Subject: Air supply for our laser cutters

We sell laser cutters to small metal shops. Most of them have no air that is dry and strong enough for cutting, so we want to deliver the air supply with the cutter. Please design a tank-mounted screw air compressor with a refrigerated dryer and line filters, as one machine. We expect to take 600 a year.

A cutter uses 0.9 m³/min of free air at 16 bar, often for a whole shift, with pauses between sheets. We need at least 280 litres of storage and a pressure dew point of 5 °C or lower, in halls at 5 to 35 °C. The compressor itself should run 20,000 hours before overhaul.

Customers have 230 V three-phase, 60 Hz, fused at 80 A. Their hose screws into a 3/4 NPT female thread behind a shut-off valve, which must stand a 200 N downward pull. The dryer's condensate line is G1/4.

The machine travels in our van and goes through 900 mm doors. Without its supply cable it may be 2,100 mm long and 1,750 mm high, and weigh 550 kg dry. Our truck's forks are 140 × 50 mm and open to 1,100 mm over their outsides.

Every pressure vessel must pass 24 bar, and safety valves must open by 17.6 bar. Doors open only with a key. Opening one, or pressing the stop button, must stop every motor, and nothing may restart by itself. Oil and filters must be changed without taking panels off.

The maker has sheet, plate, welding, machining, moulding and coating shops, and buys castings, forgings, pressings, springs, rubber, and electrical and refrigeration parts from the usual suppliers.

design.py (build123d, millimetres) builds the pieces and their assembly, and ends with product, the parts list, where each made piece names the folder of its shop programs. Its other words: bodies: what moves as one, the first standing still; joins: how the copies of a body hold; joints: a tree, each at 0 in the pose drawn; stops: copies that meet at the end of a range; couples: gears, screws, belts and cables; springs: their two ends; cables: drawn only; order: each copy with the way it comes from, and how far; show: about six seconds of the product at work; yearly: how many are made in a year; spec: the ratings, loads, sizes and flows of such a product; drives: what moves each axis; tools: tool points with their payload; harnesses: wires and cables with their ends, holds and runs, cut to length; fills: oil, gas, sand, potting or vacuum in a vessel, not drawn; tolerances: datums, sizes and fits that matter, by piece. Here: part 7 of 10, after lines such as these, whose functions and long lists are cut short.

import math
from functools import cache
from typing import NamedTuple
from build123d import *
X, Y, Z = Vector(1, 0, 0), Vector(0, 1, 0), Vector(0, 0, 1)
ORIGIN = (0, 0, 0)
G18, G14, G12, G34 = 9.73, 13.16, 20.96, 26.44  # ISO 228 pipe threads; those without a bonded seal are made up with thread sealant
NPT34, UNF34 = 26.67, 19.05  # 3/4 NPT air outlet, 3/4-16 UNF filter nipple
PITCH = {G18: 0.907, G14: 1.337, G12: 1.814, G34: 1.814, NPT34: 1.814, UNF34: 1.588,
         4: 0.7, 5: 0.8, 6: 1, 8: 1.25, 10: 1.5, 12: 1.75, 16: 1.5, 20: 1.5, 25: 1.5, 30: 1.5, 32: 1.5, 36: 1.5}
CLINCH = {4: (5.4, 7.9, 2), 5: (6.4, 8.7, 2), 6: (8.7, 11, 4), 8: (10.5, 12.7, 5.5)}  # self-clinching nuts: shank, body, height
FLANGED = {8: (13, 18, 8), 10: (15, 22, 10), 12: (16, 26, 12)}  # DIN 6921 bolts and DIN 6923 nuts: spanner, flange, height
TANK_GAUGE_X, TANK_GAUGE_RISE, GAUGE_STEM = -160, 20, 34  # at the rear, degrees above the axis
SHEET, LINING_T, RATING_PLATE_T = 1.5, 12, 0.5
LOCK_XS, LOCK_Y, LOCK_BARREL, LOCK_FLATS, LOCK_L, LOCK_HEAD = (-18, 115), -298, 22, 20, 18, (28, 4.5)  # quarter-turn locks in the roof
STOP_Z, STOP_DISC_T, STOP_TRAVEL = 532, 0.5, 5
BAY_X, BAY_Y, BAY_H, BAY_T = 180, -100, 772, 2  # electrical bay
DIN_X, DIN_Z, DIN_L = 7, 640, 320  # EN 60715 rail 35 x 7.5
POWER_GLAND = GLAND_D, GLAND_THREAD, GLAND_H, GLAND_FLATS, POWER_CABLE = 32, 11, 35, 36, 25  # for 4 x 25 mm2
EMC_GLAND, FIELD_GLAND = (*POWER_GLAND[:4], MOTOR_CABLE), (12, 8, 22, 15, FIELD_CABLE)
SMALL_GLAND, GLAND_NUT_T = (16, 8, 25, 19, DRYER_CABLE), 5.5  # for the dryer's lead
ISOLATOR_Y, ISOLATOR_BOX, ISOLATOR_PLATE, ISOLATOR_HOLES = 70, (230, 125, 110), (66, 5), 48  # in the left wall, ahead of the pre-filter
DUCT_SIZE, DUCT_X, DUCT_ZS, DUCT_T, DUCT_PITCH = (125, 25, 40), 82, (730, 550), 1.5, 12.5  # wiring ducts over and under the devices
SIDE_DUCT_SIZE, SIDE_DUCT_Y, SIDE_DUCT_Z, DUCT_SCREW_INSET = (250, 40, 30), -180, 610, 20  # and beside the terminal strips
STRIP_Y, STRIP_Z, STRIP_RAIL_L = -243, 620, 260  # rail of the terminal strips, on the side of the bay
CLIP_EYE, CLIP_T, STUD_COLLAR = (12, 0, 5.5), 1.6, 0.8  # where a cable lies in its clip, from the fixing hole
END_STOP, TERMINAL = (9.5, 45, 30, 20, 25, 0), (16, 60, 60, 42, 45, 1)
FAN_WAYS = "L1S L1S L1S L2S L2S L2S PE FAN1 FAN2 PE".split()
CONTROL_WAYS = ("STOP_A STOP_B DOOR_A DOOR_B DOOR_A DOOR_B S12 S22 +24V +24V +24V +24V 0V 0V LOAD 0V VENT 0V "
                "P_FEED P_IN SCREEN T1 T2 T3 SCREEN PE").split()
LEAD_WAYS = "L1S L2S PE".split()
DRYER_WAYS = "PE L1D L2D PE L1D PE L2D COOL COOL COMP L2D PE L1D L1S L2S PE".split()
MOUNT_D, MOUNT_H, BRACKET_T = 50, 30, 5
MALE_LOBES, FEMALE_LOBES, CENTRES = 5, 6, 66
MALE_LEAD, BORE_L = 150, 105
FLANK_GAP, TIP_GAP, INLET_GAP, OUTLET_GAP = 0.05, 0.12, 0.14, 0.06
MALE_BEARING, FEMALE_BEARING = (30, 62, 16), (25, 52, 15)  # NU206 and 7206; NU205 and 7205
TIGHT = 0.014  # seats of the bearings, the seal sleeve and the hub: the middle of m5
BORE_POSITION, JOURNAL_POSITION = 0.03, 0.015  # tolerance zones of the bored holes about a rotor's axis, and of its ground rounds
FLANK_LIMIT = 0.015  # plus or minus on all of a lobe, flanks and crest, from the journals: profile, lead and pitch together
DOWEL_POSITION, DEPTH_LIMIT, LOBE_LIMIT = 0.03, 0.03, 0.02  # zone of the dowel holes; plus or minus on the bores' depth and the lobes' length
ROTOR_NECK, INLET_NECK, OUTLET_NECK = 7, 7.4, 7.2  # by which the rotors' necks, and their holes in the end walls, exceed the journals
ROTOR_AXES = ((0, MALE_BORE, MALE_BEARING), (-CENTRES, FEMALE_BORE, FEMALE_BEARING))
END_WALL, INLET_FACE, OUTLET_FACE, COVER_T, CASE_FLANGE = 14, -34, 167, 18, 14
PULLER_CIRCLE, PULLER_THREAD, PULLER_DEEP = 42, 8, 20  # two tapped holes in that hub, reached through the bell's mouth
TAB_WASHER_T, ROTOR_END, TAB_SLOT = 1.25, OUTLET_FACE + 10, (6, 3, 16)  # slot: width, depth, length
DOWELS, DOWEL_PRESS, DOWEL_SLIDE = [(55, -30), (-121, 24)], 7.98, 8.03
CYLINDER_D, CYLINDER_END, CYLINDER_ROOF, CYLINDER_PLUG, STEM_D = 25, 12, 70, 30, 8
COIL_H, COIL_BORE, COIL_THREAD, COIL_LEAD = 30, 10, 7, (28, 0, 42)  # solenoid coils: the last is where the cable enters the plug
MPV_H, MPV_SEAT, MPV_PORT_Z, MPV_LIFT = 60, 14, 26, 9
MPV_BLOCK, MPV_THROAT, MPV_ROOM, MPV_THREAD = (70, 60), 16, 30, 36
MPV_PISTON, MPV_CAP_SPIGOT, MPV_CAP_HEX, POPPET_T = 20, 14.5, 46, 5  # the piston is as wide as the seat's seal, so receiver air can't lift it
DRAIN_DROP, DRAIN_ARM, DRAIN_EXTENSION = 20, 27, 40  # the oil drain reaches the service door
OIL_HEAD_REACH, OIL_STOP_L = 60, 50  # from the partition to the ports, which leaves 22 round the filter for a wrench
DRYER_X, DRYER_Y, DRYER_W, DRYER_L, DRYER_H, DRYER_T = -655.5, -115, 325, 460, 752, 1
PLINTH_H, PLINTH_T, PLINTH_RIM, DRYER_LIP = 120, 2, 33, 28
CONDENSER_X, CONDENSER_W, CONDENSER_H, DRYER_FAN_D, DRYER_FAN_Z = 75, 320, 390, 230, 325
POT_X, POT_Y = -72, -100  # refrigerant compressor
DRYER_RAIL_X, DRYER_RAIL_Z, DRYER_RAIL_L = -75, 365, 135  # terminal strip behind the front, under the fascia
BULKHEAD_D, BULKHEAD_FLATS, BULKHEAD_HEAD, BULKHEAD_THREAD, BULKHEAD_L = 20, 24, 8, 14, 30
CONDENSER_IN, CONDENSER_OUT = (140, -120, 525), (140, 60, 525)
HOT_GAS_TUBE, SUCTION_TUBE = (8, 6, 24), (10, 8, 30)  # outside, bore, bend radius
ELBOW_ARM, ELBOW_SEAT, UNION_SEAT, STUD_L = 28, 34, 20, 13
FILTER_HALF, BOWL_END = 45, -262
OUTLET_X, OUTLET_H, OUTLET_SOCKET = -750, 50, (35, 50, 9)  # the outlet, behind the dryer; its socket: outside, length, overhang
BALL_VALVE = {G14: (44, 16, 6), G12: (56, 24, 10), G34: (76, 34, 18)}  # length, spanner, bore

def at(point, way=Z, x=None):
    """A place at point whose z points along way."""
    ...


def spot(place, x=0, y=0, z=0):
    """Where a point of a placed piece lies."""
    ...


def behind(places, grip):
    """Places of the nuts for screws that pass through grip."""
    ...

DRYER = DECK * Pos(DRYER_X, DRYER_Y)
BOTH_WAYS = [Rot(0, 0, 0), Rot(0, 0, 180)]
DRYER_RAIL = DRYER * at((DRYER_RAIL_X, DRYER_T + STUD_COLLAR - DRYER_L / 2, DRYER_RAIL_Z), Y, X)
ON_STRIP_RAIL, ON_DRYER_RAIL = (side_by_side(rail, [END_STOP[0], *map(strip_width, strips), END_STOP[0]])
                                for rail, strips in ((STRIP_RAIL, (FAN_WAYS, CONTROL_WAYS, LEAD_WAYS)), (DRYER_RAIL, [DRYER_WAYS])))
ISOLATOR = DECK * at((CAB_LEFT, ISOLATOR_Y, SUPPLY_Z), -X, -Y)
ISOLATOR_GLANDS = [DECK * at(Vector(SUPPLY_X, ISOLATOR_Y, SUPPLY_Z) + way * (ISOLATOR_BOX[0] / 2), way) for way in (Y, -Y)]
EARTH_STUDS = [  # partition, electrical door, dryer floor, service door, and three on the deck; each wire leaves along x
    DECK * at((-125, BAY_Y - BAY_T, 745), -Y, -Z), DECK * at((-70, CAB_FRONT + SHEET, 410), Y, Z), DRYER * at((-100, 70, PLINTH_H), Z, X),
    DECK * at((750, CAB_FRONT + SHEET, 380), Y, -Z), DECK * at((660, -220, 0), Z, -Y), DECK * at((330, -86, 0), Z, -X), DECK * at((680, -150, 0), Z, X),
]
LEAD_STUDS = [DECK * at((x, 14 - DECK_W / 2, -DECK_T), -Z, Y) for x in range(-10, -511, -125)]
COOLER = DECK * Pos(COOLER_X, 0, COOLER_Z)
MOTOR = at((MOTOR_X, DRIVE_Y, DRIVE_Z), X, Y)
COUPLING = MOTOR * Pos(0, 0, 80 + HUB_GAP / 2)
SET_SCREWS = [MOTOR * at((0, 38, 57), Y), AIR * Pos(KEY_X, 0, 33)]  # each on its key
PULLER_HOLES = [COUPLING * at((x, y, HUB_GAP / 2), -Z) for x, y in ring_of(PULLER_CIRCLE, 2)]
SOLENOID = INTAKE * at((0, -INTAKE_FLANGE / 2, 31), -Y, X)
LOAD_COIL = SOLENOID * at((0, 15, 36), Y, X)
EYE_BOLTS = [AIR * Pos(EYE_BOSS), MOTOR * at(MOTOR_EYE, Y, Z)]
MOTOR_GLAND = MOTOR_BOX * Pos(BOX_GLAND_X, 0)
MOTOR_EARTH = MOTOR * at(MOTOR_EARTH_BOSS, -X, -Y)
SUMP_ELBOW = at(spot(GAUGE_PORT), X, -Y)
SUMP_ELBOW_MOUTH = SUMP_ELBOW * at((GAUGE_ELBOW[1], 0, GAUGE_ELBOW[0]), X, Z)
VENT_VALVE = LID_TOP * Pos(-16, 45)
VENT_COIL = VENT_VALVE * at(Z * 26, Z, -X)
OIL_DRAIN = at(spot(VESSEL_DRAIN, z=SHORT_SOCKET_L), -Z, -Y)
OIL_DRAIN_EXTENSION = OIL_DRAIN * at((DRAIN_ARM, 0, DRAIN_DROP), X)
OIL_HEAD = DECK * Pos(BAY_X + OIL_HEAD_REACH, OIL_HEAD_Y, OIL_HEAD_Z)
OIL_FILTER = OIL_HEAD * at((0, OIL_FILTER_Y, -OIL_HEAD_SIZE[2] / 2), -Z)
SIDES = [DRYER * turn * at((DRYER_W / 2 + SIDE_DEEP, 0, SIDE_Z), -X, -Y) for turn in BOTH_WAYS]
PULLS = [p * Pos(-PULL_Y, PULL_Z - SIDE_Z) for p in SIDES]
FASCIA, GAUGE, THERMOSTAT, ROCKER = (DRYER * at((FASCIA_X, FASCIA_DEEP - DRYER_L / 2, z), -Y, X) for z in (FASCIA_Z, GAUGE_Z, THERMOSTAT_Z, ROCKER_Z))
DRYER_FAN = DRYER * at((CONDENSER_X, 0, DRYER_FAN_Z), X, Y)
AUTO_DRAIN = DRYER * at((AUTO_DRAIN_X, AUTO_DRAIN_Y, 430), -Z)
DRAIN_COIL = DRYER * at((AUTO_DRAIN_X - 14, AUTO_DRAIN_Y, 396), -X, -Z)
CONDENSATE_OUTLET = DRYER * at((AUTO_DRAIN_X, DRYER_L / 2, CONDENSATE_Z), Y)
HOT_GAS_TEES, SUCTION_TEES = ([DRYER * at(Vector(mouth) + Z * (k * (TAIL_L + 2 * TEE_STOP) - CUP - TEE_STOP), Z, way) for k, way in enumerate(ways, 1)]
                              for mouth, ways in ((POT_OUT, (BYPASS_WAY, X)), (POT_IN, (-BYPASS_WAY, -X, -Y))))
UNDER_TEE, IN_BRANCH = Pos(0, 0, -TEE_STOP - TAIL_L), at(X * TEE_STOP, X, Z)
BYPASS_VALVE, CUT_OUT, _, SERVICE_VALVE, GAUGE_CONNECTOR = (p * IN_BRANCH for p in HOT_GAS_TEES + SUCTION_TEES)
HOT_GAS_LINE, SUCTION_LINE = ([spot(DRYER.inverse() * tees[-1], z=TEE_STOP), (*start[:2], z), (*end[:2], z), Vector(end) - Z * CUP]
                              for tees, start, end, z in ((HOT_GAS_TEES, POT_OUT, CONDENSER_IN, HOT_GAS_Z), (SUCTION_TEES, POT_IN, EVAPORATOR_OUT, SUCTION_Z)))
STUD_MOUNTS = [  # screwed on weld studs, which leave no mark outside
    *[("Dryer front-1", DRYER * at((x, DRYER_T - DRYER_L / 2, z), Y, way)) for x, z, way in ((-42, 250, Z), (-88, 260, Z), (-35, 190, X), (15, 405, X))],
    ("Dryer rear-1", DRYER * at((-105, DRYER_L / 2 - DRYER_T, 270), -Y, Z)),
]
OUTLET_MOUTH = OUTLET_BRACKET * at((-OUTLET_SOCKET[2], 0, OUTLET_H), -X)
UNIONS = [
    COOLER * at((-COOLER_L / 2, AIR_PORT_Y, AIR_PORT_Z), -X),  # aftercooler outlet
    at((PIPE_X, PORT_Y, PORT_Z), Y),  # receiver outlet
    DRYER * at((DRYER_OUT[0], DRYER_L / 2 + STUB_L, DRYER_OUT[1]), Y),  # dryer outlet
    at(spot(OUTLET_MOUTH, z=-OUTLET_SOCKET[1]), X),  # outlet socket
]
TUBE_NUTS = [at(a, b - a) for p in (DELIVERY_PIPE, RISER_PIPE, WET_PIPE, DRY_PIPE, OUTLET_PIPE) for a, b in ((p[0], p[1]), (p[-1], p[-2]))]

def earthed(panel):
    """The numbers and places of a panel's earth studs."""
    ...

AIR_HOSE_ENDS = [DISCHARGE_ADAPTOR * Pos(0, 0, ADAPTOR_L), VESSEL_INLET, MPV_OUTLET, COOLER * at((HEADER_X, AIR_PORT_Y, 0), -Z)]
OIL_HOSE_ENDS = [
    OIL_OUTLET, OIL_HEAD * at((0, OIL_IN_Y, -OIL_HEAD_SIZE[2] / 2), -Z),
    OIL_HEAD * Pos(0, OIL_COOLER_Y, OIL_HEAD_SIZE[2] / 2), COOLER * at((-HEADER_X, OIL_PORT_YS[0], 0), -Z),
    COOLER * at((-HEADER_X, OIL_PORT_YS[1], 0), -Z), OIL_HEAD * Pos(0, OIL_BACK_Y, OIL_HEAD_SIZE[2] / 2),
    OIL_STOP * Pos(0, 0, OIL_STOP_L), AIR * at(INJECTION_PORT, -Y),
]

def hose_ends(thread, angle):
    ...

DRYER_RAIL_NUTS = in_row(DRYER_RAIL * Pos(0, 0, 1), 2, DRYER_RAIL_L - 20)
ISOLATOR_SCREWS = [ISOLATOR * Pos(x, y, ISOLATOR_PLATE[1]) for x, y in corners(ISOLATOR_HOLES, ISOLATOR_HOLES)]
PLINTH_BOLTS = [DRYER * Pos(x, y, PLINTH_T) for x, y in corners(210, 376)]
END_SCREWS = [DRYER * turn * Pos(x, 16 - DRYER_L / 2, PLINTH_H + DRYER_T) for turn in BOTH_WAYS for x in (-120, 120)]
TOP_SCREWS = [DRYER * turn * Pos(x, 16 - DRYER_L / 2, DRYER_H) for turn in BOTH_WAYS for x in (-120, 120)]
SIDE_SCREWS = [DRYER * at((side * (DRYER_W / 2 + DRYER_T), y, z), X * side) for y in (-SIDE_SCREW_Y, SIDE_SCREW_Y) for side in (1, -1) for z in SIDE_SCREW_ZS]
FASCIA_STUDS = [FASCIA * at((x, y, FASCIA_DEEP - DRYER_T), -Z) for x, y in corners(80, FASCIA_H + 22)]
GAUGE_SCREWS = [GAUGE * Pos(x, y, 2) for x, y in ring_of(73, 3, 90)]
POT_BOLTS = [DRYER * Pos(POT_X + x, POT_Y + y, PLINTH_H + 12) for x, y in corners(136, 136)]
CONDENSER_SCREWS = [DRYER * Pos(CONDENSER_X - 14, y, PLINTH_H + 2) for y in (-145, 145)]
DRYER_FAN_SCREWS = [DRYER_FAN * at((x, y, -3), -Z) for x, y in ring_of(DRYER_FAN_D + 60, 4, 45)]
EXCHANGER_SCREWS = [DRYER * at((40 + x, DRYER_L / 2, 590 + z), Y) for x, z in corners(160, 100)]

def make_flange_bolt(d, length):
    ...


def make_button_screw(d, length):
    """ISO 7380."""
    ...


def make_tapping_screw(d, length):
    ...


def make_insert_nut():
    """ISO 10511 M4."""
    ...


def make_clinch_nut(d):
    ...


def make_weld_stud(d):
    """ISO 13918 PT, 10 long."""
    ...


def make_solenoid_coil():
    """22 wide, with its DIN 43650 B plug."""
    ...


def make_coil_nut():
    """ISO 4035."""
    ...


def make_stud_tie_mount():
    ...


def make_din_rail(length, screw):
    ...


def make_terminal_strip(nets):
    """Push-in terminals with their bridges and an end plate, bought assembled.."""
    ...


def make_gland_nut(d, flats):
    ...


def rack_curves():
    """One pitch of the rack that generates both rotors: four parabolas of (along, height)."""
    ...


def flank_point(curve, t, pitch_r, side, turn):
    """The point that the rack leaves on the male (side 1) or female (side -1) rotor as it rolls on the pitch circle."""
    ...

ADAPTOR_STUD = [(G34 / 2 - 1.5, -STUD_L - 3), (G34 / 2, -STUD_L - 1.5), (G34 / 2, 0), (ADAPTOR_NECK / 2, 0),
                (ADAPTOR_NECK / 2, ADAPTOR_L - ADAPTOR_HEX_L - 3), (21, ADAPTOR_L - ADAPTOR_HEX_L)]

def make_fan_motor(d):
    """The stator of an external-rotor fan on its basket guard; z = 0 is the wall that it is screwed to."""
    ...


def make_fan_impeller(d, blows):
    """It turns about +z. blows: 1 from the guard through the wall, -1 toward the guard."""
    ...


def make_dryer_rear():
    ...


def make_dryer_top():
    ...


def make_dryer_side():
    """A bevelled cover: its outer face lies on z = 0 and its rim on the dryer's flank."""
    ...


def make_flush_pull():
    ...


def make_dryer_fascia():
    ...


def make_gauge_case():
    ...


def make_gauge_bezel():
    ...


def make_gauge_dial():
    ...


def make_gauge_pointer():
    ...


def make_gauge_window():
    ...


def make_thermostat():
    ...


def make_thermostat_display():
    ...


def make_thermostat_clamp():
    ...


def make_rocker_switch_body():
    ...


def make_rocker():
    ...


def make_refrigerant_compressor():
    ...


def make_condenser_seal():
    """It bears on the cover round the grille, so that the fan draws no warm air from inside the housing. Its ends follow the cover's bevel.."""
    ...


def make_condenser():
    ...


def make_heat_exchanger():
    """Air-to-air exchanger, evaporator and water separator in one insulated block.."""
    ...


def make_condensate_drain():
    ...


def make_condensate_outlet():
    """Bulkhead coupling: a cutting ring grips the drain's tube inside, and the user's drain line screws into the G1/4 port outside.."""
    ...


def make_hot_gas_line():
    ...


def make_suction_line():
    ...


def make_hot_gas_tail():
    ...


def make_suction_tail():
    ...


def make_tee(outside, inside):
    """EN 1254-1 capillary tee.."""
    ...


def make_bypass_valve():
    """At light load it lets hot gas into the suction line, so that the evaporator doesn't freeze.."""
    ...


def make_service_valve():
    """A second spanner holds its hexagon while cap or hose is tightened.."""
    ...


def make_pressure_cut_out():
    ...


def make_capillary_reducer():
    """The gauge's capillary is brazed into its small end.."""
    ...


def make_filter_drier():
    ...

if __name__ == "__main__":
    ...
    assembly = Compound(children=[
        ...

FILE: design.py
        DRYER * BOTH_WAYS[1] * make_dryer_rear(),  # Dryer rear-1
        DRYER * make_dryer_top(),  # Dryer top-1
        *[p * make_dryer_side() for p in SIDES],  # Dryer side
        *[p * make_flush_pull() for p in PULLS],  # Flush pull
        *[p * make_flange_bolt(8, 16) for p in PLINTH_BOLTS],  # Plinth bolt
        *[p * make_button_screw(5, 8) for p in END_SCREWS],  # End wall screw
        *[p * make_button_screw(4, 8) for p in TOP_SCREWS],  # Top screw
        *[p * make_clinch_nut(4) for p in behind(TOP_SCREWS, 2 * DRYER_T)],  # Top nut
        *[p * make_button_screw(4, 8) for p in SIDE_SCREWS],  # Side screw
        *[p * make_clinch_nut(4) for p in behind(SIDE_SCREWS, 2 * DRYER_T)],  # Side nut
        FASCIA * make_dryer_fascia(),  # Dryer fascia-1
        *[p * make_weld_stud(4) for p in FASCIA_STUDS],  # Fascia stud
        *[p * Pos(0, 0, DRYER_T) * make_insert_nut() for p in FASCIA_STUDS],  # Fascia nut
        GAUGE * make_gauge_case(),  # Gauge case-1
        GAUGE * make_gauge_bezel(),  # Gauge bezel-1
        GAUGE * make_gauge_dial(),  # Gauge dial-1
        GAUGE * Rot(0, 0, 146) * make_gauge_pointer(),  # Gauge pointer-1
        GAUGE * make_gauge_window(),  # Gauge window-1
        *[p * make_tapping_screw(2.9, 6.5) for p in GAUGE_SCREWS],  # Gauge screw
        THERMOSTAT * make_thermostat(),  # Thermostat-1
        THERMOSTAT * make_thermostat_display(),  # Thermostat display-1
        THERMOSTAT * make_thermostat_clamp(),  # Thermostat clamp-1
        DRYER_RAIL * make_din_rail(DRYER_RAIL_L, 4),  # Dryer rail-1
        *[p * Pos(0, 0, -1 - STUD_COLLAR) * make_weld_stud(4) for p in DRYER_RAIL_NUTS],  # Dryer rail stud
        *[p * make_insert_nut() for p in DRYER_RAIL_NUTS],  # Dryer rail nut
        ON_DRYER_RAIL[1] * make_terminal_strip(DRYER_WAYS),  # Dryer terminals-1
        *[p * make_weld_stud(4) for _, p in STUD_MOUNTS],  # Tie stud
        *[p * Pos(0, 0, STUD_COLLAR) * make_stud_tie_mount() for _, p in STUD_MOUNTS],  # Stud tie mount
        ROCKER * make_rocker_switch_body(),  # Rocker switch body-1
        ROCKER * make_rocker(),  # Rocker-1
        DRYER * Pos(POT_X, POT_Y, PLINTH_H) * make_refrigerant_compressor(),  # Refrigerant compressor-1
        *[p * make_button_screw(5, 16) for p in POT_BOLTS],  # Compressor screw
        DRYER * make_condenser(),  # Condenser-1
        DRYER * make_condenser_seal(),  # Condenser seal-1
        *[p * make_button_screw(5, 8) for p in CONDENSER_SCREWS],  # Condenser screw
        DRYER_FAN * make_fan_motor(DRYER_FAN_D),  # Condenser fan motor-1
        DRYER_FAN * make_fan_impeller(DRYER_FAN_D, -1),  # Condenser fan impeller-1
        *[p * make_button_screw(6, 10) for p in DRYER_FAN_SCREWS],  # Condenser fan screw
        DRYER * make_heat_exchanger(),  # Heat exchanger-1
        *[p * make_button_screw(6, 10) for p in EXCHANGER_SCREWS],  # Exchanger screw
        AUTO_DRAIN * make_condensate_drain(),  # Condensate drain-1
        DRAIN_COIL * make_solenoid_coil(),  # Condensate drain coil-1
        CONDENSATE_OUTLET * make_condensate_outlet(),  # Condensate outlet-1
        *[p * make_gland_nut(BULKHEAD_D, BULKHEAD_FLATS) for p in behind([CONDENSATE_OUTLET], DRYER_T)],  # Condensate outlet nut
        *[p * Pos(0, 0, COIL_H) * make_coil_nut() for p in (LOAD_COIL, VENT_COIL, DRAIN_COIL)],  # Coil nut

        DRYER * Pos(HOT_GAS_LINE[0]) * make_hot_gas_line(),  # Hot gas line-1
        DRYER * Pos(SUCTION_LINE[0]) * make_suction_line(),  # Suction line-1
        *[p * UNDER_TEE * make_hot_gas_tail() for p in HOT_GAS_TEES],  # Hot gas tail
        *[p * UNDER_TEE * make_suction_tail() for p in SUCTION_TEES],  # Suction tail
        *[p * make_tee(*HOT_GAS_TUBE[:2]) for p in HOT_GAS_TEES],  # Hot gas tee
        *[p * make_tee(*SUCTION_TUBE[:2]) for p in SUCTION_TEES],  # Suction tee
        GAUGE_CONNECTOR * make_capillary_reducer(),  # Capillary reducer-1
        BYPASS_VALVE * make_bypass_valve(),  # Bypass valve-1
        SERVICE_VALVE * make_service_valve(),  # Service valve-1
        CUT_OUT * make_pressure_cut_out(),  # Pressure cut-out-1
        DRYER * Pos(CONDENSER_OUT) * make_filter_drier(),  # Filter drier-1
    ])


# ======== Product ========

def thread(d, place, length, male=False, pitch=None):
    """A thread that runs from place along its -z."""
    return {"male": male, "d": d, "pitch": pitch or PITCH[d], "from": spot(place), "to": spot(place, z=-length)}


def stud(d, length=STUD_L, place=Pos()):
    return thread(d, place, length, male=True)


def tapped(places, d, depth, home, grip=0):
    """The threads that screws or fittings find in the piece that stands at home."""
    return [thread(d, home.inverse() * p * Pos(0, 0, -grip), depth) for p in places]


def made(material, finish, *names, **more):
    return {name: {"folder": name.lower().replace(" ", "_"), "material": material, "finish": finish, **more} for name in names}


def bought(name, material, finish, grams, *threads, **more):
    return {"bought": name, "material": material, "finish": finish, "grams": grams, **({"threads": threads} if threads else {}), **more}


def standard(name, *pieces, **more):
    return {piece: {"bought": name, **more} for piece in pieces}


def flange_bolts(d, length, grams, *pieces):
    return dict.fromkeys(pieces, bought(f"serrated locking flange bolt DIN 6921 M{d} x {length}, class 8.8", "steel", ZINC, grams, stud(d, length)))


def flange_nuts(d, grams, *pieces):
    high = FLANGED[d][2]
    return dict.fromkeys(pieces, bought(f"serrated flange nut M{d}, class 8, zinc plated, DIN 6923", "steel", ZINC, grams, thread(d, Pos(0, 0, high), high)))


def gland(piece, size, grams):
    (d, length, *_), nut = size, Pos(0, 0, GLAND_NUT_T)
    name = f"cable gland M{d} x 1.5 with lock nut"
    return {piece: bought(name, "PA6", "black plastic", grams, stud(d, length)),
            f"{piece} nut": bought(name, "PA6", "black plastic", grams // 6, thread(d, nut, GLAND_NUT_T))}


def gauge(piece, name, *threads):
    return {f"{piece} case": bought(name, "steel", "blackened steel", 110, *threads), f"{piece} bezel": bought(name, "stainless steel 304", "chrome", 15),
            f"{piece} dial": bought(name, "aluminium", "white paint", 7), f"{piece} pointer": bought(name, "aluminium", BLACK, 0.2),
            f"{piece} window": bought(name, "PC", "clear", 5)}


def solenoid_valve(piece, name, grams, end, coil, home):
    tube_end = thread(COIL_BORE, home.inverse() * coil * Pos(0, 0, COIL_H + COIL_THREAD), COIL_THREAD + 2, True, 1)
    return {piece: bought(name, "brass", "brass", grams, end, tube_end), f"{piece} coil": bought(name, "copper in PA6", "black plastic", 80)}


def ball_valve(piece, name, size, outlet, finish, colour, grams):
    length = BALL_VALVE[size][0]
    ends = stud(size, 10, at((10 - length / 2, 0, 0), X)), thread(outlet, at((length / 2, 0, 0), X), length / 4 - 3)
    return {f"{piece} body": bought(name, "brass", finish, grams, *ends), f"{piece} handle": bought(name, "aluminium", colour, grams // 5)}


def bearing(piece, name, outer, inner):
    return {f"{piece} bearing {ring} ring": bought(name, "bearing steel 100Cr6", "ground steel", grams) for ring, grams in (("outer", outer), ("inner", inner))}


def bonded_seal(size, grams):
    return bought(f"bonded seal {size}, steel ring with FKM lip", "steel", ZINC, grams)


def hose(name, grams):
    return bought(name, "rubber NBR with wire braid", "black rubber", grams, flexible=True)


def hose_fittings(medium, name, size, grams):
    return {f"{medium} hose {kind}": bought(f"crimped hose end {name}, {form}", "steel", ZINC, grams + stem, stud(size))
            for kind, form, angle, stem in (("end", "straight", 0, 0), ("bend", "bent 45 degrees", 45, 20), ("elbow", "bent 90 degrees", 90, 40))
            if hose_ends(size, angle)}


def one(*pieces):
    return [f"{piece}-1" for piece in pieces]


def some(piece, *numbers):
    return [f"{piece}-{k}" for k in numbers]


def every(piece, places):
    return some(piece, *range(1, len(places) + 1))


def joined(how, base, *copies):
    return [[copy, base, how] for copy in copies]


def put(copies, way=None, travel=None, **more):
    return {"put": copies, **({"from": way, "travel": travel} if travel else {}), **more}


def group(name, way, travel, *steps, **more):
    """A unit that is built aside and then put in."""
    return {"group": name, "steps": steps}, put([f"@{name}"], way, travel, **more)


def rings(piece, number):
    return [f"{piece} bearing {ring} ring-{number}" for ring in ("outer", "inner")]


def gauge_parts(piece):
    return [f"{piece} {name}-1" for name in ("case", "dial", "pointer", "window", "bezel")]


def pipe_with_nuts(piece, first, way, travel, **more):
    nuts = [put(some("Tube nut", k), -Plane(TUBE_NUTS[k - 1]).z_dir, 40) for k in (first, first + 1)]
    return group(piece.lower(), way, travel, put(one(piece)), *nuts, **more)


def line_filter(k):
    return (put(some("Line filter head", k)), put(some("Line filter element", k), -Z, 60), put(some("Line filter bowl", k), -Z, 180),
            put(some("Drain cock body", k) + some("Drain cock handle", k), -Z, 30))


def line_steps(line, tees):
    """A refrigerant line is put together from its lowest tail upward."""
    first, *rest = [f"{line} {piece}-{k}" for k in range(1, len(tees) + 1) for piece in ("tail", "tee")] + one(f"{line} line")
    return [put([first]), *[put([copy], Z, 30) for copy in rest]]


def foot_steps(k):
    return put(some("Foot sole", k)), put(some("Foot cheek", 2 * k - 1, 2 * k), Z, 20), put(some("Foot cap", k), -Y, 80), put(some("Foot cap", k + 2), Y, 80)


def lead_clips():
    """Those under the deck."""
    return [put(copies, -Z, 60) for copies in (every("Lead clip stud", LEAD_STUDS), some("Lead clip", *range(5, 10)), every("Lead clip nut", LEAD_STUDS))]


def earth_point(k):
    return [f"Earth {piece}-{k}" for piece in ("stud", "washer", "nut")]


def earthing(k):
    return [put([copy], Plane(EARTH_STUDS[k - 1]).z_dir, 240) for copy in earth_point(k)]


def panel_earthing(panel, aside=ORIGIN):
    """Each stud is pressed in from the outside; washer and nut follow from the inside, past a flange if they come from aside,
    and wait finger-tight for the ring terminal."""
    steps = []
    for k, place in earthed(panel).items():
        way = Plane(place).z_dir
        steps += [put(some("Panel earth stud", k), -way, 60)]
        steps += [put(some(f"Panel earth {piece}", k), path=[way * 20, way * 40 + aside]) for piece in ("washer", "nut")]
    return steps


def stay_end(k):
    return [f"Stay {piece}-{k}" for piece in ("stud", "eye", "washer", "nut")]


def stay_steps(k):
    first, *rest = stay_end(k)
    return [put([first], path=[Z * 15, Y * 40, -Z * 60] if k % 2 == 0 else [Z * 20]), *[put([copy], path=[-Z * 20, Y * 40]) for copy in rest]]


def screwed_in(piece, places, travel):
    """One step for each fitting, which comes in along its own axis."""
    return [put([copy], Plane(p).z_dir, travel) for copy, p in zip(every(piece, places), places)]


def joint(name, kind, place, axis, span=None, on="frame", **more):
    return {"name": name, "type": kind, "on": on, "moves": name, "at": spot(place), "axis": axis, **({"range": span} if span else {}), **more}


def bearing_seats(x):
    return [{"at": (x, y, -outside / 2), "size": "H7", "position": BORE_POSITION, "ra": 0.8} for y, _, (_, outside, _) in ROTOR_AXES]


def dowel_holes(x, d):
    return [{"at": (x, y, z - d / 2), "size": "H7", "position": DOWEL_POSITION} for y, z in DOWELS]


def neck_holes(x, over, size, position):
    return [{"at": (x, y, -(journal + over) / 2), "size": size, "position": position, "ra": 1.6} for y, _, (journal, _, _) in ROTOR_AXES]


def rotor_limits(bearing, pitch_r, side, *more_seats):
    """Lobes, necks and seats, from the outlet face and the outlet journal. The necks may only be smaller than drawn."""
    seats = [(x, 0, -(d + TIGHT) / 2) for x, d in ((OUTLET_SEAT_X, bearing[0]), (INLET_SEAT_X, bearing[0]), *more_seats)]
    necks, face = [(x, 0, -(bearing[0] + ROTOR_NECK) / 2) for x in NECK_XS], bearing[0] / 2 + 5
    foot, wide, steep, _ = rack_curves()
    lobe = [(INLET_GAP + MALE_LEAD / MALE_LOBES, *flank_point(curve, t, pitch_r, side, 0))
            for curve, t in ((steep if side > 0 else foot, 0), (wide, 0.5), (steep, 0.5))]  # crest and both flanks
    return {"general": "ISO 2768-fH", "datums": [(BORE_L - OUTLET_GAP, 0, face), seats[0]],
            "features": [{"at": (INLET_GAP, 0, face), "place": LOBE_LIMIT},
                         *[{"at": p, "size": "js5", "position": JOURNAL_POSITION, "ra": 0.4} for p in seats],
                         *[{"at": p, "size": "h6", "position": JOURNAL_POSITION, "ra": 0.8} for p in necks],
                         *[{"at": p, "place": FLANK_LIMIT, "ra": 0.8} for p in lobe]]}


def spring(copy, place, length, low, high):
    return {"copy": copy, "from": [low, spot(place)], "to": [high, spot(place, z=length)]}


INLET_SEAT_X, OUTLET_SEAT_X, NECK_XS = INLET_FACE + 10, OUTLET_FACE - 40, (-5, BORE_L + 5)  # where the roller bearings' seats and the necks are gauged
BLUE, DEEP_BLUE, BLACK, GREY, ZINC = "#1f7ad0 paint", "#12469a paint", "#141519 paint", "#383a44 paint", "zinc steel"
P355, S235, DC01, ALUMINIUM = "pressure vessel steel P355", "mild steel S235", "steel DC01", "aluminium 6061-T6"
MAIN_MOTOR = "permanent-magnet motor IEC 132M B35, 230 V 15 kW, 3600 rpm, 40 N m"
JAW_COUPLING = "jaw coupling 38, 80 x 114, bores 38 and 28 with puller threads, 325 N m"
COOLER_FAN = "external-rotor fan motor with 350 mm impeller and guard, 230 V 250 W, 1650 rpm"
CONDENSER_FAN = "external-rotor fan motor with 230 mm impeller and guard, 230 V 35 W, 1300 rpm"
CABINET_FAN = "shaded-pole fan motor with impeller, guards and frame 120 x 120 x 38, 230 V 22 W, 2700 rpm, 160 m3/h"
STOP_BUTTON = "emergency stop button 22 mm, 38 mm head, twist release, 2 NC"
TOUCH_PANEL = "compressor controller with 4.3 inch touch screen, 24 V 8 W"
LINE_FILTER = "coalescing line filter G3/4, 1.5 m3/min, 20 bar"
SAFETY_VALVE = "spring safety valve G1/2 with lifting lever, 17.0 bar, 2 m3/min"
MAIN_SWITCH = "enclosed main isolator switch 3-pole, 230 V 80 A, with padlockable handle"
AIR_CLEANER = "intake air filter with housing 160 x 130, neck 56, 2 m3/min"
BULKHEAD = "bulkhead coupling M20 x 1.5 with lock nut, 6 mm tube to G1/4 female, 40 bar"
WAX_CARTRIDGE = "three-way wax thermostat cartridge G3/4 with sleeve for a 22 bore, 70 to 85 C, stroke 10"
OIL_GLASS = "oil sight glass G3/4, 25 bar"
HALF_INCH_VALVE = "ball valve G1/2, male and female, butterfly handle, 30 bar"
DEW_THERMOSTAT = "panel temperature controller 77 x 35 with probe, 230 V 3 W"
ROCKER_SWITCH = "lit rocker switch 2-pole, 250 V 16 A, cut-out 22 x 28.5"
SEPARATOR = "oil separator element 120 x 145, flange 168 with two gaskets, 1.5 m3/min"
SLOTTED_DUCT, WIDE_DUCT = (f"slotted wiring duct {high} x {deep} with cover, {length} long" for length, high, deep in (DUCT_SIZE, SIDE_DUCT_SIZE))
SCREEN_GLAND = "EMC cable gland M32 x 1.5 with toothed lock nut"
DOOR_LOCK = "quarter-turn cabinet lock M22 x 18 with detent spring, square 8 insert and hook cam"
CABINET_FILTER = "slim snap-in cabinet filter with mat, IP54, 204 x 204, cut-out 177"
LEFT_HINGE, RIGHT_HINGE = (f"concealed weld-on lift-off hinge, 6 mm pin, {hand} hand" for hand in ("left", "right"))

PIECES = {
    # Receiver and deck
    **made(P355, BLUE, "Receiver shell", "Receiver head", "Ported head", "Head socket", "Valve socket", "Gauge socket", "Air socket", "Drain pipe"),
    **made(P355, "steel", "Backing ring"),
    **made(S235, BLUE, "Foot cheek", "Foot sole", "Foot cap", "Tie bar", "Saddle"),
    **made(S235, GREY, "Deck"),
    "Deck nut": bought("self-clinching nut M8 for a 10.5 hole", "steel", ZINC, 3.6, thread(8, Pos(0, 0, CLINCH[8][2]), CLINCH[8][2] + 0.9)),
    **made("stainless steel 304", "stainless steel", "Receiver plate"),
    "Drain elbow": bought("butt-weld elbow EN 10253, 26.9 x 4, radius 38", S235, BLUE, 180),
    "Girth bead": bought("submerged-arc welding wire ISO 14171 S2, as laid in the seam", "steel", BLUE, 255),
    **dict.fromkeys(("Drain bead", "Stitch bead"), bought("welding wire ISO 14341 G3Si1, as laid in the seam", "steel", BLUE, 4)),
    **dict.fromkeys(("Socket bead", "Foot bead"), bought("welding wire ISO 14341 G3Si1, as laid in the seam", "steel", BLUE, 28)),
    "Head plug": bought("hexagon plug G3/4", "brass", "brass", 140, stud(G34)),
    "Safety valve": bought(SAFETY_VALVE, "brass", "brass", 190, stud(G12)),
    "Safety valve lever": bought(SAFETY_VALVE, "stainless steel 304", "steel", 30),
    "Valve tag": bought("test tag 35 x 60", "PP", "#6a2428 plastic", 2),
    **gauge("Receiver gauge", "pressure gauge 63, 0 to 25 bar, G1/4 at the back", stud(G14, 12, Pos(0, 0, -GAUGE_STEM))),
    **ball_valve("Drain valve", HALF_INCH_VALVE, G12, G12, "brass", "#c0202a paint", 130),

    # Pipes and line filters
    **made(S235, ZINC, "Delivery pipe", "Riser pipe", "Wet air pipe", "Dry air pipe", "Outlet pipe"),
    **made(S235, GREY, "Outlet bracket"),
    "Outlet socket": bought("weldable pipe coupling G3/4, 35 x 50", S235, GREY, 170,
                            *tapped([OUTLET_MOUTH, UNIONS[3]], G34, OUTLET_SOCKET[1] / 2, OUTLET_MOUTH)),
    "Tube nut": bought("union nut with cutting ring ISO 8434-1 20S", "steel", ZINC, 120, thread(30, Pos(0, 0, 10), 10, pitch=2)),
    "Elbow fitting": bought("adjustable stud elbow ISO 8434-1 20S, G3/4", "steel", ZINC, 230, stud(G34, place=Pos(0, 0, -ELBOW_ARM)),
                            thread(30, at((ELBOW_SEAT + 8, 0, 0), X), 16, True, 2)),
    "Union fitting": bought("straight stud coupling ISO 8434-1 20S, G3/4", "steel", ZINC, 150, stud(G34), thread(30, Pos(0, 0, UNION_SEAT + 8), 16, True, 2)),
    "Pipe grommet": bought("rubber grommet 20, for a 44 mm hole", "rubber NBR", "black rubber", 9),
    "Line filter head": bought(LINE_FILTER, "aluminium", DEEP_BLUE, 700, thread(76, Pos(0, 0, -50), 15, pitch=2),
                               *[thread(G34, at(way * FILTER_HALF, way), 15) for way in (-X, X)]),
    "Line filter element": bought(LINE_FILTER, "glass fibre", "red plastic", 90),
    "Line filter bowl": bought(LINE_FILTER, "aluminium", DEEP_BLUE, 550, thread(76, Pos(0, 0, -50), 15, True, 2), thread(G14, at((0, 0, BOWL_END), -Z), 13)),
    **ball_valve("Drain cock", "mini ball valve G1/4, male and female, 20 bar", G14, G18, "nickel", "black plastic", 45),
    **ball_valve("Outlet valve", "ball valve G3/4 male to 3/4 NPT female, butterfly handle, 30 bar", G34, NPT34, "brass", "#c0202a paint", 270),

    # Cabinet
    **made(DC01, BLUE, "Left wall", "Right wall", "Roof", "Rear panel", "Electrical door", "Service door", "Control recess", "Control plate",
           "Partition", "Bay lid", "Bay sill", "Cooler rail", "Catch bracket"),
    **made(S235, BLUE, "Post bar", "Loom bar", "Lock keeper"),
    **made(DC01, BLACK, "Fan shroud"),
    **made("foam", "dark grey foam", "Sound lining", "Cooler seal"),
    **made("aluminium 5052-H32", "white paint", "Rating plate"),
    "Left hinge arm": bought(LEFT_HINGE, S235, BLUE, 25),
    "Left hinge knuckle": bought(LEFT_HINGE, S235, BLUE, 22),
    "Right hinge arm": bought(RIGHT_HINGE, S235, BLUE, 25),
    "Right hinge knuckle": bought(RIGHT_HINGE, S235, BLUE, 22),
    "Door catch": bought("magnetic catch, 80 N", "PA6 with magnet", "black plastic", 45),
    "Door seal": bought("self-adhesive foam strip 20 x 7, 760 long", "foam", "dark grey foam", 12),
    "Bay seal": bought("self-adhesive soft foam strip 15 x 32, 1940 long", "foam", "dark grey foam", 30),
    "Bay filter": bought(CABINET_FILTER, "ABS", "grey plastic", 190),
    "Bay filter mat": bought(CABINET_FILTER, "foam", "dark grey foam", 12),
    "Lid grommet": bought("rubber grommet 6.3, for a 12 mm hole", "rubber NBR", "black rubber", 1),
    "Door lock body": bought(DOOR_LOCK, "zinc", "chrome", 32, thread(LOCK_BARREL, Pos(), LOCK_L - 1, True, 1.5)),
    "Door lock insert": bought(DOOR_LOCK, "zinc", "chrome", 15),
    "Door lock nut": bought(DOOR_LOCK, "steel", ZINC, 11, thread(LOCK_BARREL, Pos(0, 0, GLAND_NUT_T), GLAND_NUT_T, pitch=1.5)),
    "Door lock cam": bought(DOOR_LOCK, "steel", ZINC, 32),
    "Door switch": bought("door interlock switch with plunger, two contacts and lead, 24 V 2 A", "PA6", "black plastic", 25),
    **standard("TAPPING 3.5x9.5", "Catch screw"),
    "Stay eye": bought("swaged eye for 2.5 mm wire rope, hole 5.4", "stainless steel 304", "stainless steel", 4),
    **standard("STUD M5x10", "Stay stud", "Panel earth stud"),
    **dict.fromkeys(("Stay washer", "Panel earth washer"), bought("toothed lock washer DIN 6798 M5", "spring steel", ZINC, 0.3)),
    **standard("ISO4032 M5", "Stay nut", "Panel earth nut"),
    **flange_bolts(8, 16, 16, "Wall bolt", "Partition bolt", "Vessel bolt", "Plinth bolt", "Outlet bolt", "Filter head bolt", "Cooler bolt"),
    **standard("ISO7380 M6x10 with nylon patch", "Partition screw", "Roof screw", "Rear screw", "Control plate screw", "Rail screw", "Fan screw",
               "Condenser fan screw", "Exchanger screw", finish=ZINC),
    **standard("CLINCH M6", "Partition nut", "Roof nut", "Rear nut", "Control plate nut", "Rail nut", "Fan nut", "Deck earth nut"),

    # Controls and electrics
    "Controller": bought(TOUCH_PANEL, "PC-ABS", "#b4b9c2 plastic", 380),
    "Controller screen": bought(TOUCH_PANEL, "glass", "#394358 plastic", 15),
    "Controller clamp": bought("slide-on panel clip 150 x 90", "PA6", "black plastic", 20),
    "Inspection tag": bought("inspection tag 58 x 80", "card", "white paint", 2),
    "Stop disc": bought("emergency stop legend disc 60", "PVC", "#e8d41c plastic", 2),
    "Emergency stop body": bought(STOP_BUTTON, "PA6", "black plastic", 14, thread(22, Pos(), 13, True, 1.5)),
    "Emergency stop head": bought(STOP_BUTTON, "PA6", "#c8222c plastic", 14),
    "Emergency stop nut": bought(STOP_BUTTON, "PA6", "grey plastic", 4, thread(22, Pos(0, 0, -SHEET - STOP_DISC_T), 6, pitch=1.5)),
    "Emergency stop contacts": bought(STOP_BUTTON, "PA6", "grey plastic", 28),
    "Inverter": bought("frequency inverter 3 x 230 V, 15 kW, 60 A, safe torque off, with its own fans, loss 500 W", "PC-ABS and aluminium", "dark grey plastic", 9000),
    **{piece: bought(f"DIN rail EN 60715 35 x 7.5, {length} long", "steel", ZINC, round(0.36 * length))
       for piece, length in (("Device rail", DIN_L), ("Terminal rail", STRIP_RAIL_L), ("Dryer rail", DRYER_RAIL_L))},
    "End stop": bought("screwed end clamp, clip for 35 mm DIN rail", "aluminium", "aluminium", 25, thread(4, Pos(END_STOP[0] / 2, 0, 37.5), 30)),
    "Terminal": bought("DIN rail terminal 35 mm2 with 6 mm2 tap, 125 A", "PA6", "grey plastic", 60),
    "Earth terminal": bought("DIN rail earth terminal 6 mm2", "PA6", "#6aa82c plastic", 22),
    **{f"{use} terminals": bought(f"DIN rail terminal strip, {len(nets)} push-in ways 2.5 mm2, 24 A, with bridges and end plate", "PA6", "grey plastic", 7 * len(nets))
       for use, nets in (("Fan", FAN_WAYS), ("Control", CONTROL_WAYS), ("Lead", LEAD_WAYS), ("Dryer", DRYER_WAYS))},
    "Main breaker": bought("DIN rail circuit breaker 3-pole C80, 230 V", "PA6", "white plastic", 370),
    "Control breaker": bought("DIN rail circuit breaker 2-pole C10, 230 V, clamps for two wires", "PA6", "white plastic", 240),
    **dict.fromkeys(("Stop contactor", "Fan contactor"), bought("DIN rail mini contactor 2-pole, 27 wide, 230 V 6 A AC-3, coil 24 V 2 W, clamps for two wires", "PA6", "grey plastic", 130)),
    "Power supply": bought("DIN rail power supply 230 V to 24 V, 120 W", "aluminium", "aluminium", 600),
    "Safety relay": bought("DIN rail safety relay, two channels, 3 NO and 1 NC, monitored manual reset, 24 V 2 W", "PA6", "yellow plastic", 190),
    **dict.fromkeys(("Wiring duct", "Lower duct"), bought(SLOTTED_DUCT, "PVC", "grey plastic", 15)),
    "Duct cover": bought(SLOTTED_DUCT, "PVC", "grey plastic", 10),
    "Side duct": bought(WIDE_DUCT, "PVC", "grey plastic", 32),
    "Side duct cover": bought(WIDE_DUCT, "PVC", "grey plastic", 25),
    **{piece: bought(f"push-in cable tie mount with arrowhead clip, for a 6.4 mm hole in {t} mm sheet, heat-stabilised", "PA6", "black plastic", 1)
       for piece, t in (("Tie mount", SHEET), ("Plate tie mount", BAY_T))},
    "Stud tie mount": bought("screw-on cable tie mount for an M4 stud, heat-stabilised", "PA6", "black plastic", 2, thread(4, Pos(0, 0, 10), 10)),
    "Lead clip": bought("rubber-lined P-clip DIN 3016, 8 mm, for M4", "steel", ZINC, 4),
    "Signal clip": bought("rubber-lined P-clip DIN 3016, 6 mm, for M4", "steel", ZINC, 4),
    **dict.fromkeys(("Lead clip stud", "Fascia stud", "Tie stud", "Dryer rail stud"), bought("weld stud ISO 13918 PT M4 x 10", S235, "copper", 1, stud(4, 9, Pos(0, 0, 10)))),
    **standard("ISO10511 M4", "Lead clip nut", "Fascia nut", "Dryer rail nut"),
    **gland("Supply gland", POWER_GLAND, 32),
    **gland("Lead gland", SMALL_GLAND, 7),
    **gland("Field gland", FIELD_GLAND, 6),
    "EMC gland": bought(SCREEN_GLAND, "brass", "nickel", 110, stud(GLAND_D, GLAND_THREAD)),
    "EMC gland nut": bought(SCREEN_GLAND, "brass", "nickel", 14, thread(GLAND_D, Pos(0, 0, GLAND_NUT_T), GLAND_NUT_T)),
    "Cable gland": bought("cable gland M32 x 1.5", "PA6", "black plastic", 32, stud(GLAND_D, GLAND_THREAD)),
    "Isolator box": bought(MAIN_SWITCH, "PC", "grey plastic", 950, *tapped(ISOLATOR_GLANDS, GLAND_D, GLAND_THREAD, ISOLATOR),
                           *tapped(ISOLATOR_SCREWS, 4, 11, ISOLATOR, ISOLATOR_PLATE[1] + SHEET)),
    "Isolator lid": bought(MAIN_SWITCH, "PC", "grey plastic", 130),
    "Isolator plate": bought(MAIN_SWITCH, "PC", "#e8d41c plastic", 35),
    "Isolator handle": bought(MAIN_SWITCH, "PA6", "#c8222c plastic", 25),
    **standard("ISO7380 M4x16", "Isolator screw", finish=ZINC),
    "Earth bar": bought("earth terminal bar, 9 ways to 25 mm2", "brass", "brass", 160),
    "Cable grommet": bought("rubber grommet 25, for a 40 mm hole", "rubber NBR", "black rubber", 7),
    "Deck grommet": bought("push-in rubber grommet 9, for a 16 mm hole in 4 mm plate", "rubber NBR", "black rubber", 2),
    "Earth stud": bought("weld stud ISO 13918 PT M6 x 10", S235, "copper", 2.3, stud(6, 9, Pos(0, 0, 10))),
    "Earth washer": bought("toothed lock washer DIN 6798 M6", "spring steel", ZINC, 0.35),
    **standard("ISO4032 M6", "Earth nut"),
    **standard("ISO7380 M6x12", "Motor earth screw", "Deck earth screw", finish=ZINC),
    "Bay fan motor": bought(CABINET_FAN, "aluminium", BLACK, 420),
    "Bay fan impeller": bought(CABINET_FAN, "PBT-GF30", "black plastic", 80),
    **standard("TAPPING 4.8x9.5", "Bay fan screw"),
    **standard("ISO7380 M5x8 with nylon patch", "Inverter screw", "Device rail screw", "Duct screw", "Earth bar screw", "End wall screw", "Condenser screw", finish=ZINC),
    **standard("CLINCH M5", "Back plate nut", "Floor nut"),
    **standard("ISO4026 M4x20", "End stop screw"),

    # Air end and drive
    **made("cast iron", GREY, "Rotor housing", "Outlet casing", "Bell housing"),
    **made(S235, GREY, "Bearing cover", "Motor plate", "Air end bracket"),
    **made("free-cutting steel 11SMnPb30", ZINC, "Discharge adaptor", threads=[stud(G34, -ADAPTOR_STUD[0][1])]),
    **made("steel C45", "ground steel", "Male rotor", threads=[thread(MALE_BEARING[0], at(X * ROTOR_END, X), ROTOR_END - OUTLET_FACE, True)]),
    **made("steel C45", "ground steel", "Female rotor", threads=[thread(FEMALE_BEARING[0], at(X * ROTOR_END, X), ROTOR_END - OUTLET_FACE, True)]),
    **bearing("Male roller", "cylindrical roller bearing NU206, 30 x 62 x 16, 44 kN", 84, 116),
    **bearing("Male thrust", "angular contact ball bearing 7206, 30 x 62 x 16, 23 kN", 84, 116),
    **bearing("Female roller", "cylindrical roller bearing NU205, 25 x 52 x 15, 29 kN", 56, 76),
    **bearing("Female thrust", "angular contact ball bearing 7205, 25 x 52 x 15, 15 kN", 56, 76),
    "Male shim": bought("shim ring DIN 988 30 x 40 x 0.5", "spring steel", "steel", 2),
    "Female shim": bought("shim ring DIN 988 25 x 35 x 0.5", "spring steel", "steel", 2),
    "Male cover shim": bought("shim ring DIN 988 50 x 62 x 0.5", "spring steel", "steel", 4),
    "Female cover shim": bought("shim ring DIN 988 42 x 52 x 0.5", "spring steel", "steel", 3),
    "Male lock nut": bought("lock nut DIN 981 KM6, M30 x 1.5", "steel", "steel", 43, thread(MALE_BEARING[0], Pos(0, 0, 7), 7, pitch=1.5)),
    "Female lock nut": bought("lock nut DIN 981 KM5, M25 x 1.5", "steel", "steel", 30, thread(FEMALE_BEARING[0], Pos(0, 0, 7), 7, pitch=1.5)),
    "Male tab washer": bought("tab washer DIN 5406 MB6", "steel", "steel", 8),
    "Female tab washer": bought("tab washer DIN 5406 MB5", "steel", "steel", 6),
    "Housing seal": bought("O-ring 143 x 2.5", "rubber FKM", "brown rubber", 4),
    "Cover seal": bought("O-ring 110 x 2.5", "rubber FKM", "brown rubber", 3),
    "Oil jet": bought("screw-in orifice M8 x 8, bore 1, with thread lock", "brass", "brass", 2.5, stud(8, 8)),
    "Eye bolt": bought("eye bolt DIN580 M12, 340 kg, steel C15E, zinc-plated", "forged steel C15E", ZINC, 163, stud(12, 20.5)),
    "Seal sleeve": bought("hardened wear sleeve IR 28 x 32 x 20, plunge-ground", "bearing steel 100Cr6", "ground steel", 29),
    "Shaft seal": bought("pressure shaft seal 32 x 45 x 7", "rubber FKM", "brown rubber", 11),
    "Rotor key": bought("parallel key DIN 6885 A 8 x 7 x 40", "steel C45", "steel", 17),
    **standard("ISO2338 8x20", "Dowel"),
    **standard("ISO4762 M10x30 with thread lock", "Casing screw", "Bell screw"),
    **standard("ISO4762 M8x30 with thread lock", "Cover screw"),
    "Temperature sensor": bought("temperature sensor Pt100, G1/4", "stainless steel 304", "stainless steel", 60, stud(G14, 12)),
    "Motor housing": bought(MAIN_MOTOR, "aluminium, steel and copper", GREY, 54000,
                            *tapped([MOTOR_GLAND], GLAND_D, GLAND_THREAD + 1, MOTOR), *tapped(EYE_BOLTS[1:], 12, 23, MOTOR), *tapped([MOTOR_EARTH], 6, 12, MOTOR)),
    "Motor cowl": bought(MAIN_MOTOR, "steel", GREY, 1500),
    "Terminal box cover": bought(MAIN_MOTOR, "aluminium", GREY, 75),
    "Motor shaft": bought(MAIN_MOTOR, "steel", "steel", 4600),
    "Motor hub": bought(JAW_COUPLING, "steel", "steel", 1480, *tapped(SET_SCREWS[:1], 8, 16, COUPLING)),
    "Coupling spider": bought(JAW_COUPLING, "polyurethane rubber", "red rubber", 58),
    "Rotor hub": bought(JAW_COUPLING, "steel", "steel", 1665, *tapped(SET_SCREWS[1:], 8, 16, COUPLING), *tapped(PULLER_HOLES, PULLER_THREAD, PULLER_DEEP, COUPLING)),
    **standard("ISO4026 M8x16 with thread lock", "Set screw"),
    "Rubber mount": bought("rubber buffer mount 50 x 30 M10, stud 28 mm and tapped hole", "rubber NR", "black rubber", 140,
                           stud(10, 28), thread(10, Pos(0, 0, MOUNT_H), 13)),
    **standard("ISO4017 M12x35", "Lid bolt"),
    **flange_bolts(12, 30, 52, "Motor flange bolt"),
    **flange_bolts(10, 35, 38, "Motor foot bolt"),
    **flange_bolts(10, 20, 30, "Air end bolt"),

    **flange_bolts(10, 16, 28, "Mount bolt"),
    **flange_nuts(10, 13, "Motor foot nut", "Mount nut"),

    # Intake valve
    **made("aluminium A356", "aluminium", "Intake valve body"),
    **made(ALUMINIUM, "aluminium", "Intake valve lid", "Intake disc"),
    **made("brass C360", "brass", "Intake piston", "Pressure valve piston", "Check poppet"),
    **made("spring steel", "spring steel", "Intake piston spring", "Intake disc spring"),
    **made("stainless steel 304", "stainless steel", "Pressure valve spring", "Check spring"),
    **standard("ORING 20.5x2.5", "Intake piston seal", material="rubber FKM"),
    **standard("ORING 81x2.5", "Intake seal", material="rubber FKM"),
    **made("rubber FKM", "brown rubber", "Disc seal", "Poppet seal"),
    "Intake plug": bought("socket plug DIN 908 M30 x 1.5", "steel", ZINC, 105, stud(CYLINDER_PLUG, 16.5)),
    "Intake plug seal": bonded_seal("M30", 7),
    **standard("ISO4762 M8x25 with thread lock", "Intake screw"),
    **standard("ISO4762 M6x20 with thread lock", "Intake lid screw"),
    **solenoid_valve("Load solenoid", "solenoid valve 3/2, G1/4, 20 bar, 24 V 8 W", 300, stud(G14, 10), LOAD_COIL, SOLENOID),
    "Intake filter": bought(AIR_CLEANER, "PP", "black plastic", 140),
    "Intake element": bought(AIR_CLEANER, "paper", "#e6c878 plastic", 160),
    "Element cap": bought(AIR_CLEANER, "rubber PU", "black rubber", 60),
    "Intake filter cover": bought(AIR_CLEANER, "PP", "black plastic", 210),
    "Filter clamp": bought("worm-drive hose clip 60-80", "stainless steel 304", "stainless steel", 30),

    # Oil vessel, valves, hoses and cooler
    **made(P355, GREY, "Vessel shell", "Vessel head", "Vessel flange", "Large socket", "Small socket"),
    **made(S235, GREY, "Vessel baffle", "Swirl vane", "Vessel foot"),
    **made(P355, GREY, "Vessel lid"),
    **made(ALUMINIUM, "aluminium", "Pressure valve body", threads=[thread(MPV_THREAD, Pos(0, 0, MPV_H), MPV_CAP_SPIGOT)]),
    **made(ALUMINIUM, "aluminium", "Pressure valve cap", threads=[stud(MPV_THREAD, MPV_CAP_SPIGOT)]),
    **made(ALUMINIUM, "aluminium", "Oil filter head", threads=tapped([OIL_FILTER], UNF34, 15, OIL_HEAD)),
    **made("free-cutting steel 11SMnPb30", "steel", "Filter nipple", threads=[stud(UNF34, 28, Pos(0, 0, 16))]),
    "Filler plug": bought("oil filler plug G3/4 with warning vent groove", "brass", "brass", 140, stud(G34)),
    "Gauge elbow": bought("elbow G1/4, male and female", "brass", "brass", 60, stud(G14, 11), *tapped([SUMP_ELBOW_MOUTH], G14, STUD_L, SUMP_ELBOW)),
    **gauge("Sump gauge", "pressure gauge 63 for oil to 120 C, 0 to 25 bar, G1/4 at the back", stud(G14, 12, Pos(0, 0, -GAUGE_STEM))),
    "Oil stop valve": bought("spring check valve G1/2, male and female, FKM seat, opens at 0.5 bar, 40 l/min, 25 bar", "steel", ZINC, 170,
                             stud(G12), thread(G12, Pos(0, 0, OIL_STOP_L), STUD_L + 1)),
    "Oil drain plug": bought("hexagon plug G1/2", "brass", "brass", 55, stud(G12, 9)),
    "Oil drain elbow": bought("elbow G1/2, male and female", "brass", "brass", 150, stud(G12), *tapped([OIL_DRAIN_EXTENSION], G12, STUD_L + 1, OIL_DRAIN)),
    "Oil drain extension": bought("hexagon extension G1/2 x 40, male and female", "brass", "brass", 150, stud(G12), thread(G12, Pos(0, 0, DRAIN_EXTENSION), STUD_L)),
    **ball_valve("Oil drain valve", HALF_INCH_VALVE, G12, G12, "brass", "#c0202a paint", 130),
    "Sight glass": bought(OIL_GLASS, "brass", "brass", 70, stud(G34, 11)),
    "Sight glass window": bought(OIL_GLASS, "glass", "clear", 5),
    **solenoid_valve("Vent valve", "solenoid valve 2/2, open without current, G1/8, with silencer, 20 bar, 24 V 8 W", 120, stud(G18, 8), VENT_COIL, VENT_VALVE),
    "Scavenge check valve": bought("check valve G1/8 for 6 mm tube", "brass", "brass", 42, stud(G18, 8)),
    "Separator element": bought(SEPARATOR, "glass fibre and steel", ZINC, 700),
    "Separator gasket": bought(SEPARATOR, "rubber FKM", "brown rubber", 6),
    "Scavenge fitting": bought("scavenge fitting G1/8 with orifice and 6 mm dip tube", "brass", "brass", 55, stud(G18, 8)),
    "Small fitting": bought("compression fitting G1/8 for 6 mm tube", "brass", "brass", 28, stud(G18, 8)),
    **standard("ORING 15.5x2.5", "Pressure valve seal", material="rubber FKM"),
    **standard("ORING 22x2.5", "Valve foot seal", material="rubber FKM"),
    **standard("ISO4762 M6x70 with thread lock", "Pressure valve screw"),
    "Port seal": bonded_seal("G3/4", 6),
    "Drain plug seal": bonded_seal("G1/2", 4),
    "Valve cap seal": bonded_seal("M36", 9),
    **standard("ORING 172x4", "Lid seal", material="rubber FKM"),
    "Pressure transmitter": bought("pressure transmitter 0-25 bar, G1/4, 24 V, 4-20 mA", "stainless steel 304", "stainless steel", 80, stud(G14, 12)),
    "Oil thermostat": bought(WAX_CARTRIDGE, "brass", "brass", 135, stud(G34)),
    "Oil thermostat spool": bought(WAX_CARTRIDGE, "brass", "brass", 40),
    **made("spring steel", "spring steel", "Spool spring"),
    "Oil filter": bought("spin-on oil filter 76 x 123, 3/4-16 UNF, 25 bar", "steel", "white paint", 420, thread(UNF34, Pos(0, 0, 14), 10)),
    **flange_nuts(8, 7, "Cooler nut"),
    **hose_fittings("Air", "DN19 with swivel stud G3/4", G34, 210),
    **hose_fittings("Oil", "DN12 with swivel stud G1/2", G12, 160),
    "Discharge hose": hose("compressor hose EN 857 1SC DN19, 150 C, 105 bar, 270 long", 150),
    "Aftercooler hose": hose("compressor hose EN 857 1SC DN19, 150 C, 105 bar, 345 long", 195),
    "Oil feed hose": hose("compressor hose EN 857 1SC DN12, 150 C, 160 bar, 185 long", 75),
    "Hot oil hose": hose("compressor hose EN 857 1SC DN12, 150 C, 160 bar, 295 long", 120),
    "Cool oil hose": hose("compressor hose EN 857 1SC DN12, 150 C, 160 bar, 445 long", 180),
    "Injection hose": hose("compressor hose EN 857 1SC DN12, 150 C, 160 bar, 400 long", 160),
    "Cooler": bought("bar-and-plate oil cooler and aftercooler 530 x 450 x 65, 15 kW, 20 bar", "aluminium", BLACK, 14000,
                     *tapped([UNIONS[0], AIR_HOSE_ENDS[3]], G34, 14, COOLER), *tapped(OIL_HOSE_ENDS[3:5], G12, 14, COOLER)),
    "Cooler fan motor": bought(COOLER_FAN, "steel", BLACK, 3400),
    "Cooler fan impeller": bought(COOLER_FAN, "steel", BLACK, 1600),

    # Dryer
    **made(DC01, BLUE, "Dryer front", "Dryer rear"),
    **made(DC01, BLACK, "Plinth leg", "Dryer floor", "Dryer top", "Dryer side", "Dryer fascia"),
    "Flush pull": bought("snap-in flush pull 82 x 128", "ABS", "black plastic", 55),
    **standard("ISO7380 M4x8 with nylon patch", "Top screw", "Side screw", "Signal clip screw", "Bracket screw", finish="blackened steel"),
    **standard("CLINCH M4", "Top nut", "Side nut", "Signal clip nut", "Bracket nut"),
    **gauge("Gauge", "refrigerant pressure gauge 63, front flange, back entry"),
    **standard("TAPPING 2.9x6.5", "Gauge screw"),
    "Thermostat": bought(DEW_THERMOSTAT, "ABS", "black plastic", 120),
    "Thermostat display": bought(DEW_THERMOSTAT, "PC", "#5a1c22 plastic", 1),
    "Thermostat clamp": bought("slide-on panel clip 71 x 29", "ABS", "black plastic", 8),
    "Rocker switch body": bought(ROCKER_SWITCH, "PA6", "black plastic", 12),
    "Rocker": bought(ROCKER_SWITCH, "PC", "#12a07a plastic", 3),
    "Refrigerant compressor": bought("hermetic refrigerant compressor R134a, 230 V 450 W, with overload protector", "steel", BLACK, 9500),
    **standard("ISO7380 M5x16 with thread lock", "Compressor screw"),
    "Condenser": bought("finned-tube condenser 320 x 390 with fan wall and face flanges, 1.4 kW", "copper", "aluminium", 3200, *tapped(DRYER_FAN_SCREWS, 6, 4, DRYER, 3)),
    "Condenser seal": bought("self-adhesive soft foam strip 20 x 45, 1130 long", "foam", "dark grey foam", 32),
    "Condenser fan motor": bought(CONDENSER_FAN, "steel", BLACK, 1200),
    "Condenser fan impeller": bought(CONDENSER_FAN, "steel", BLACK, 600),
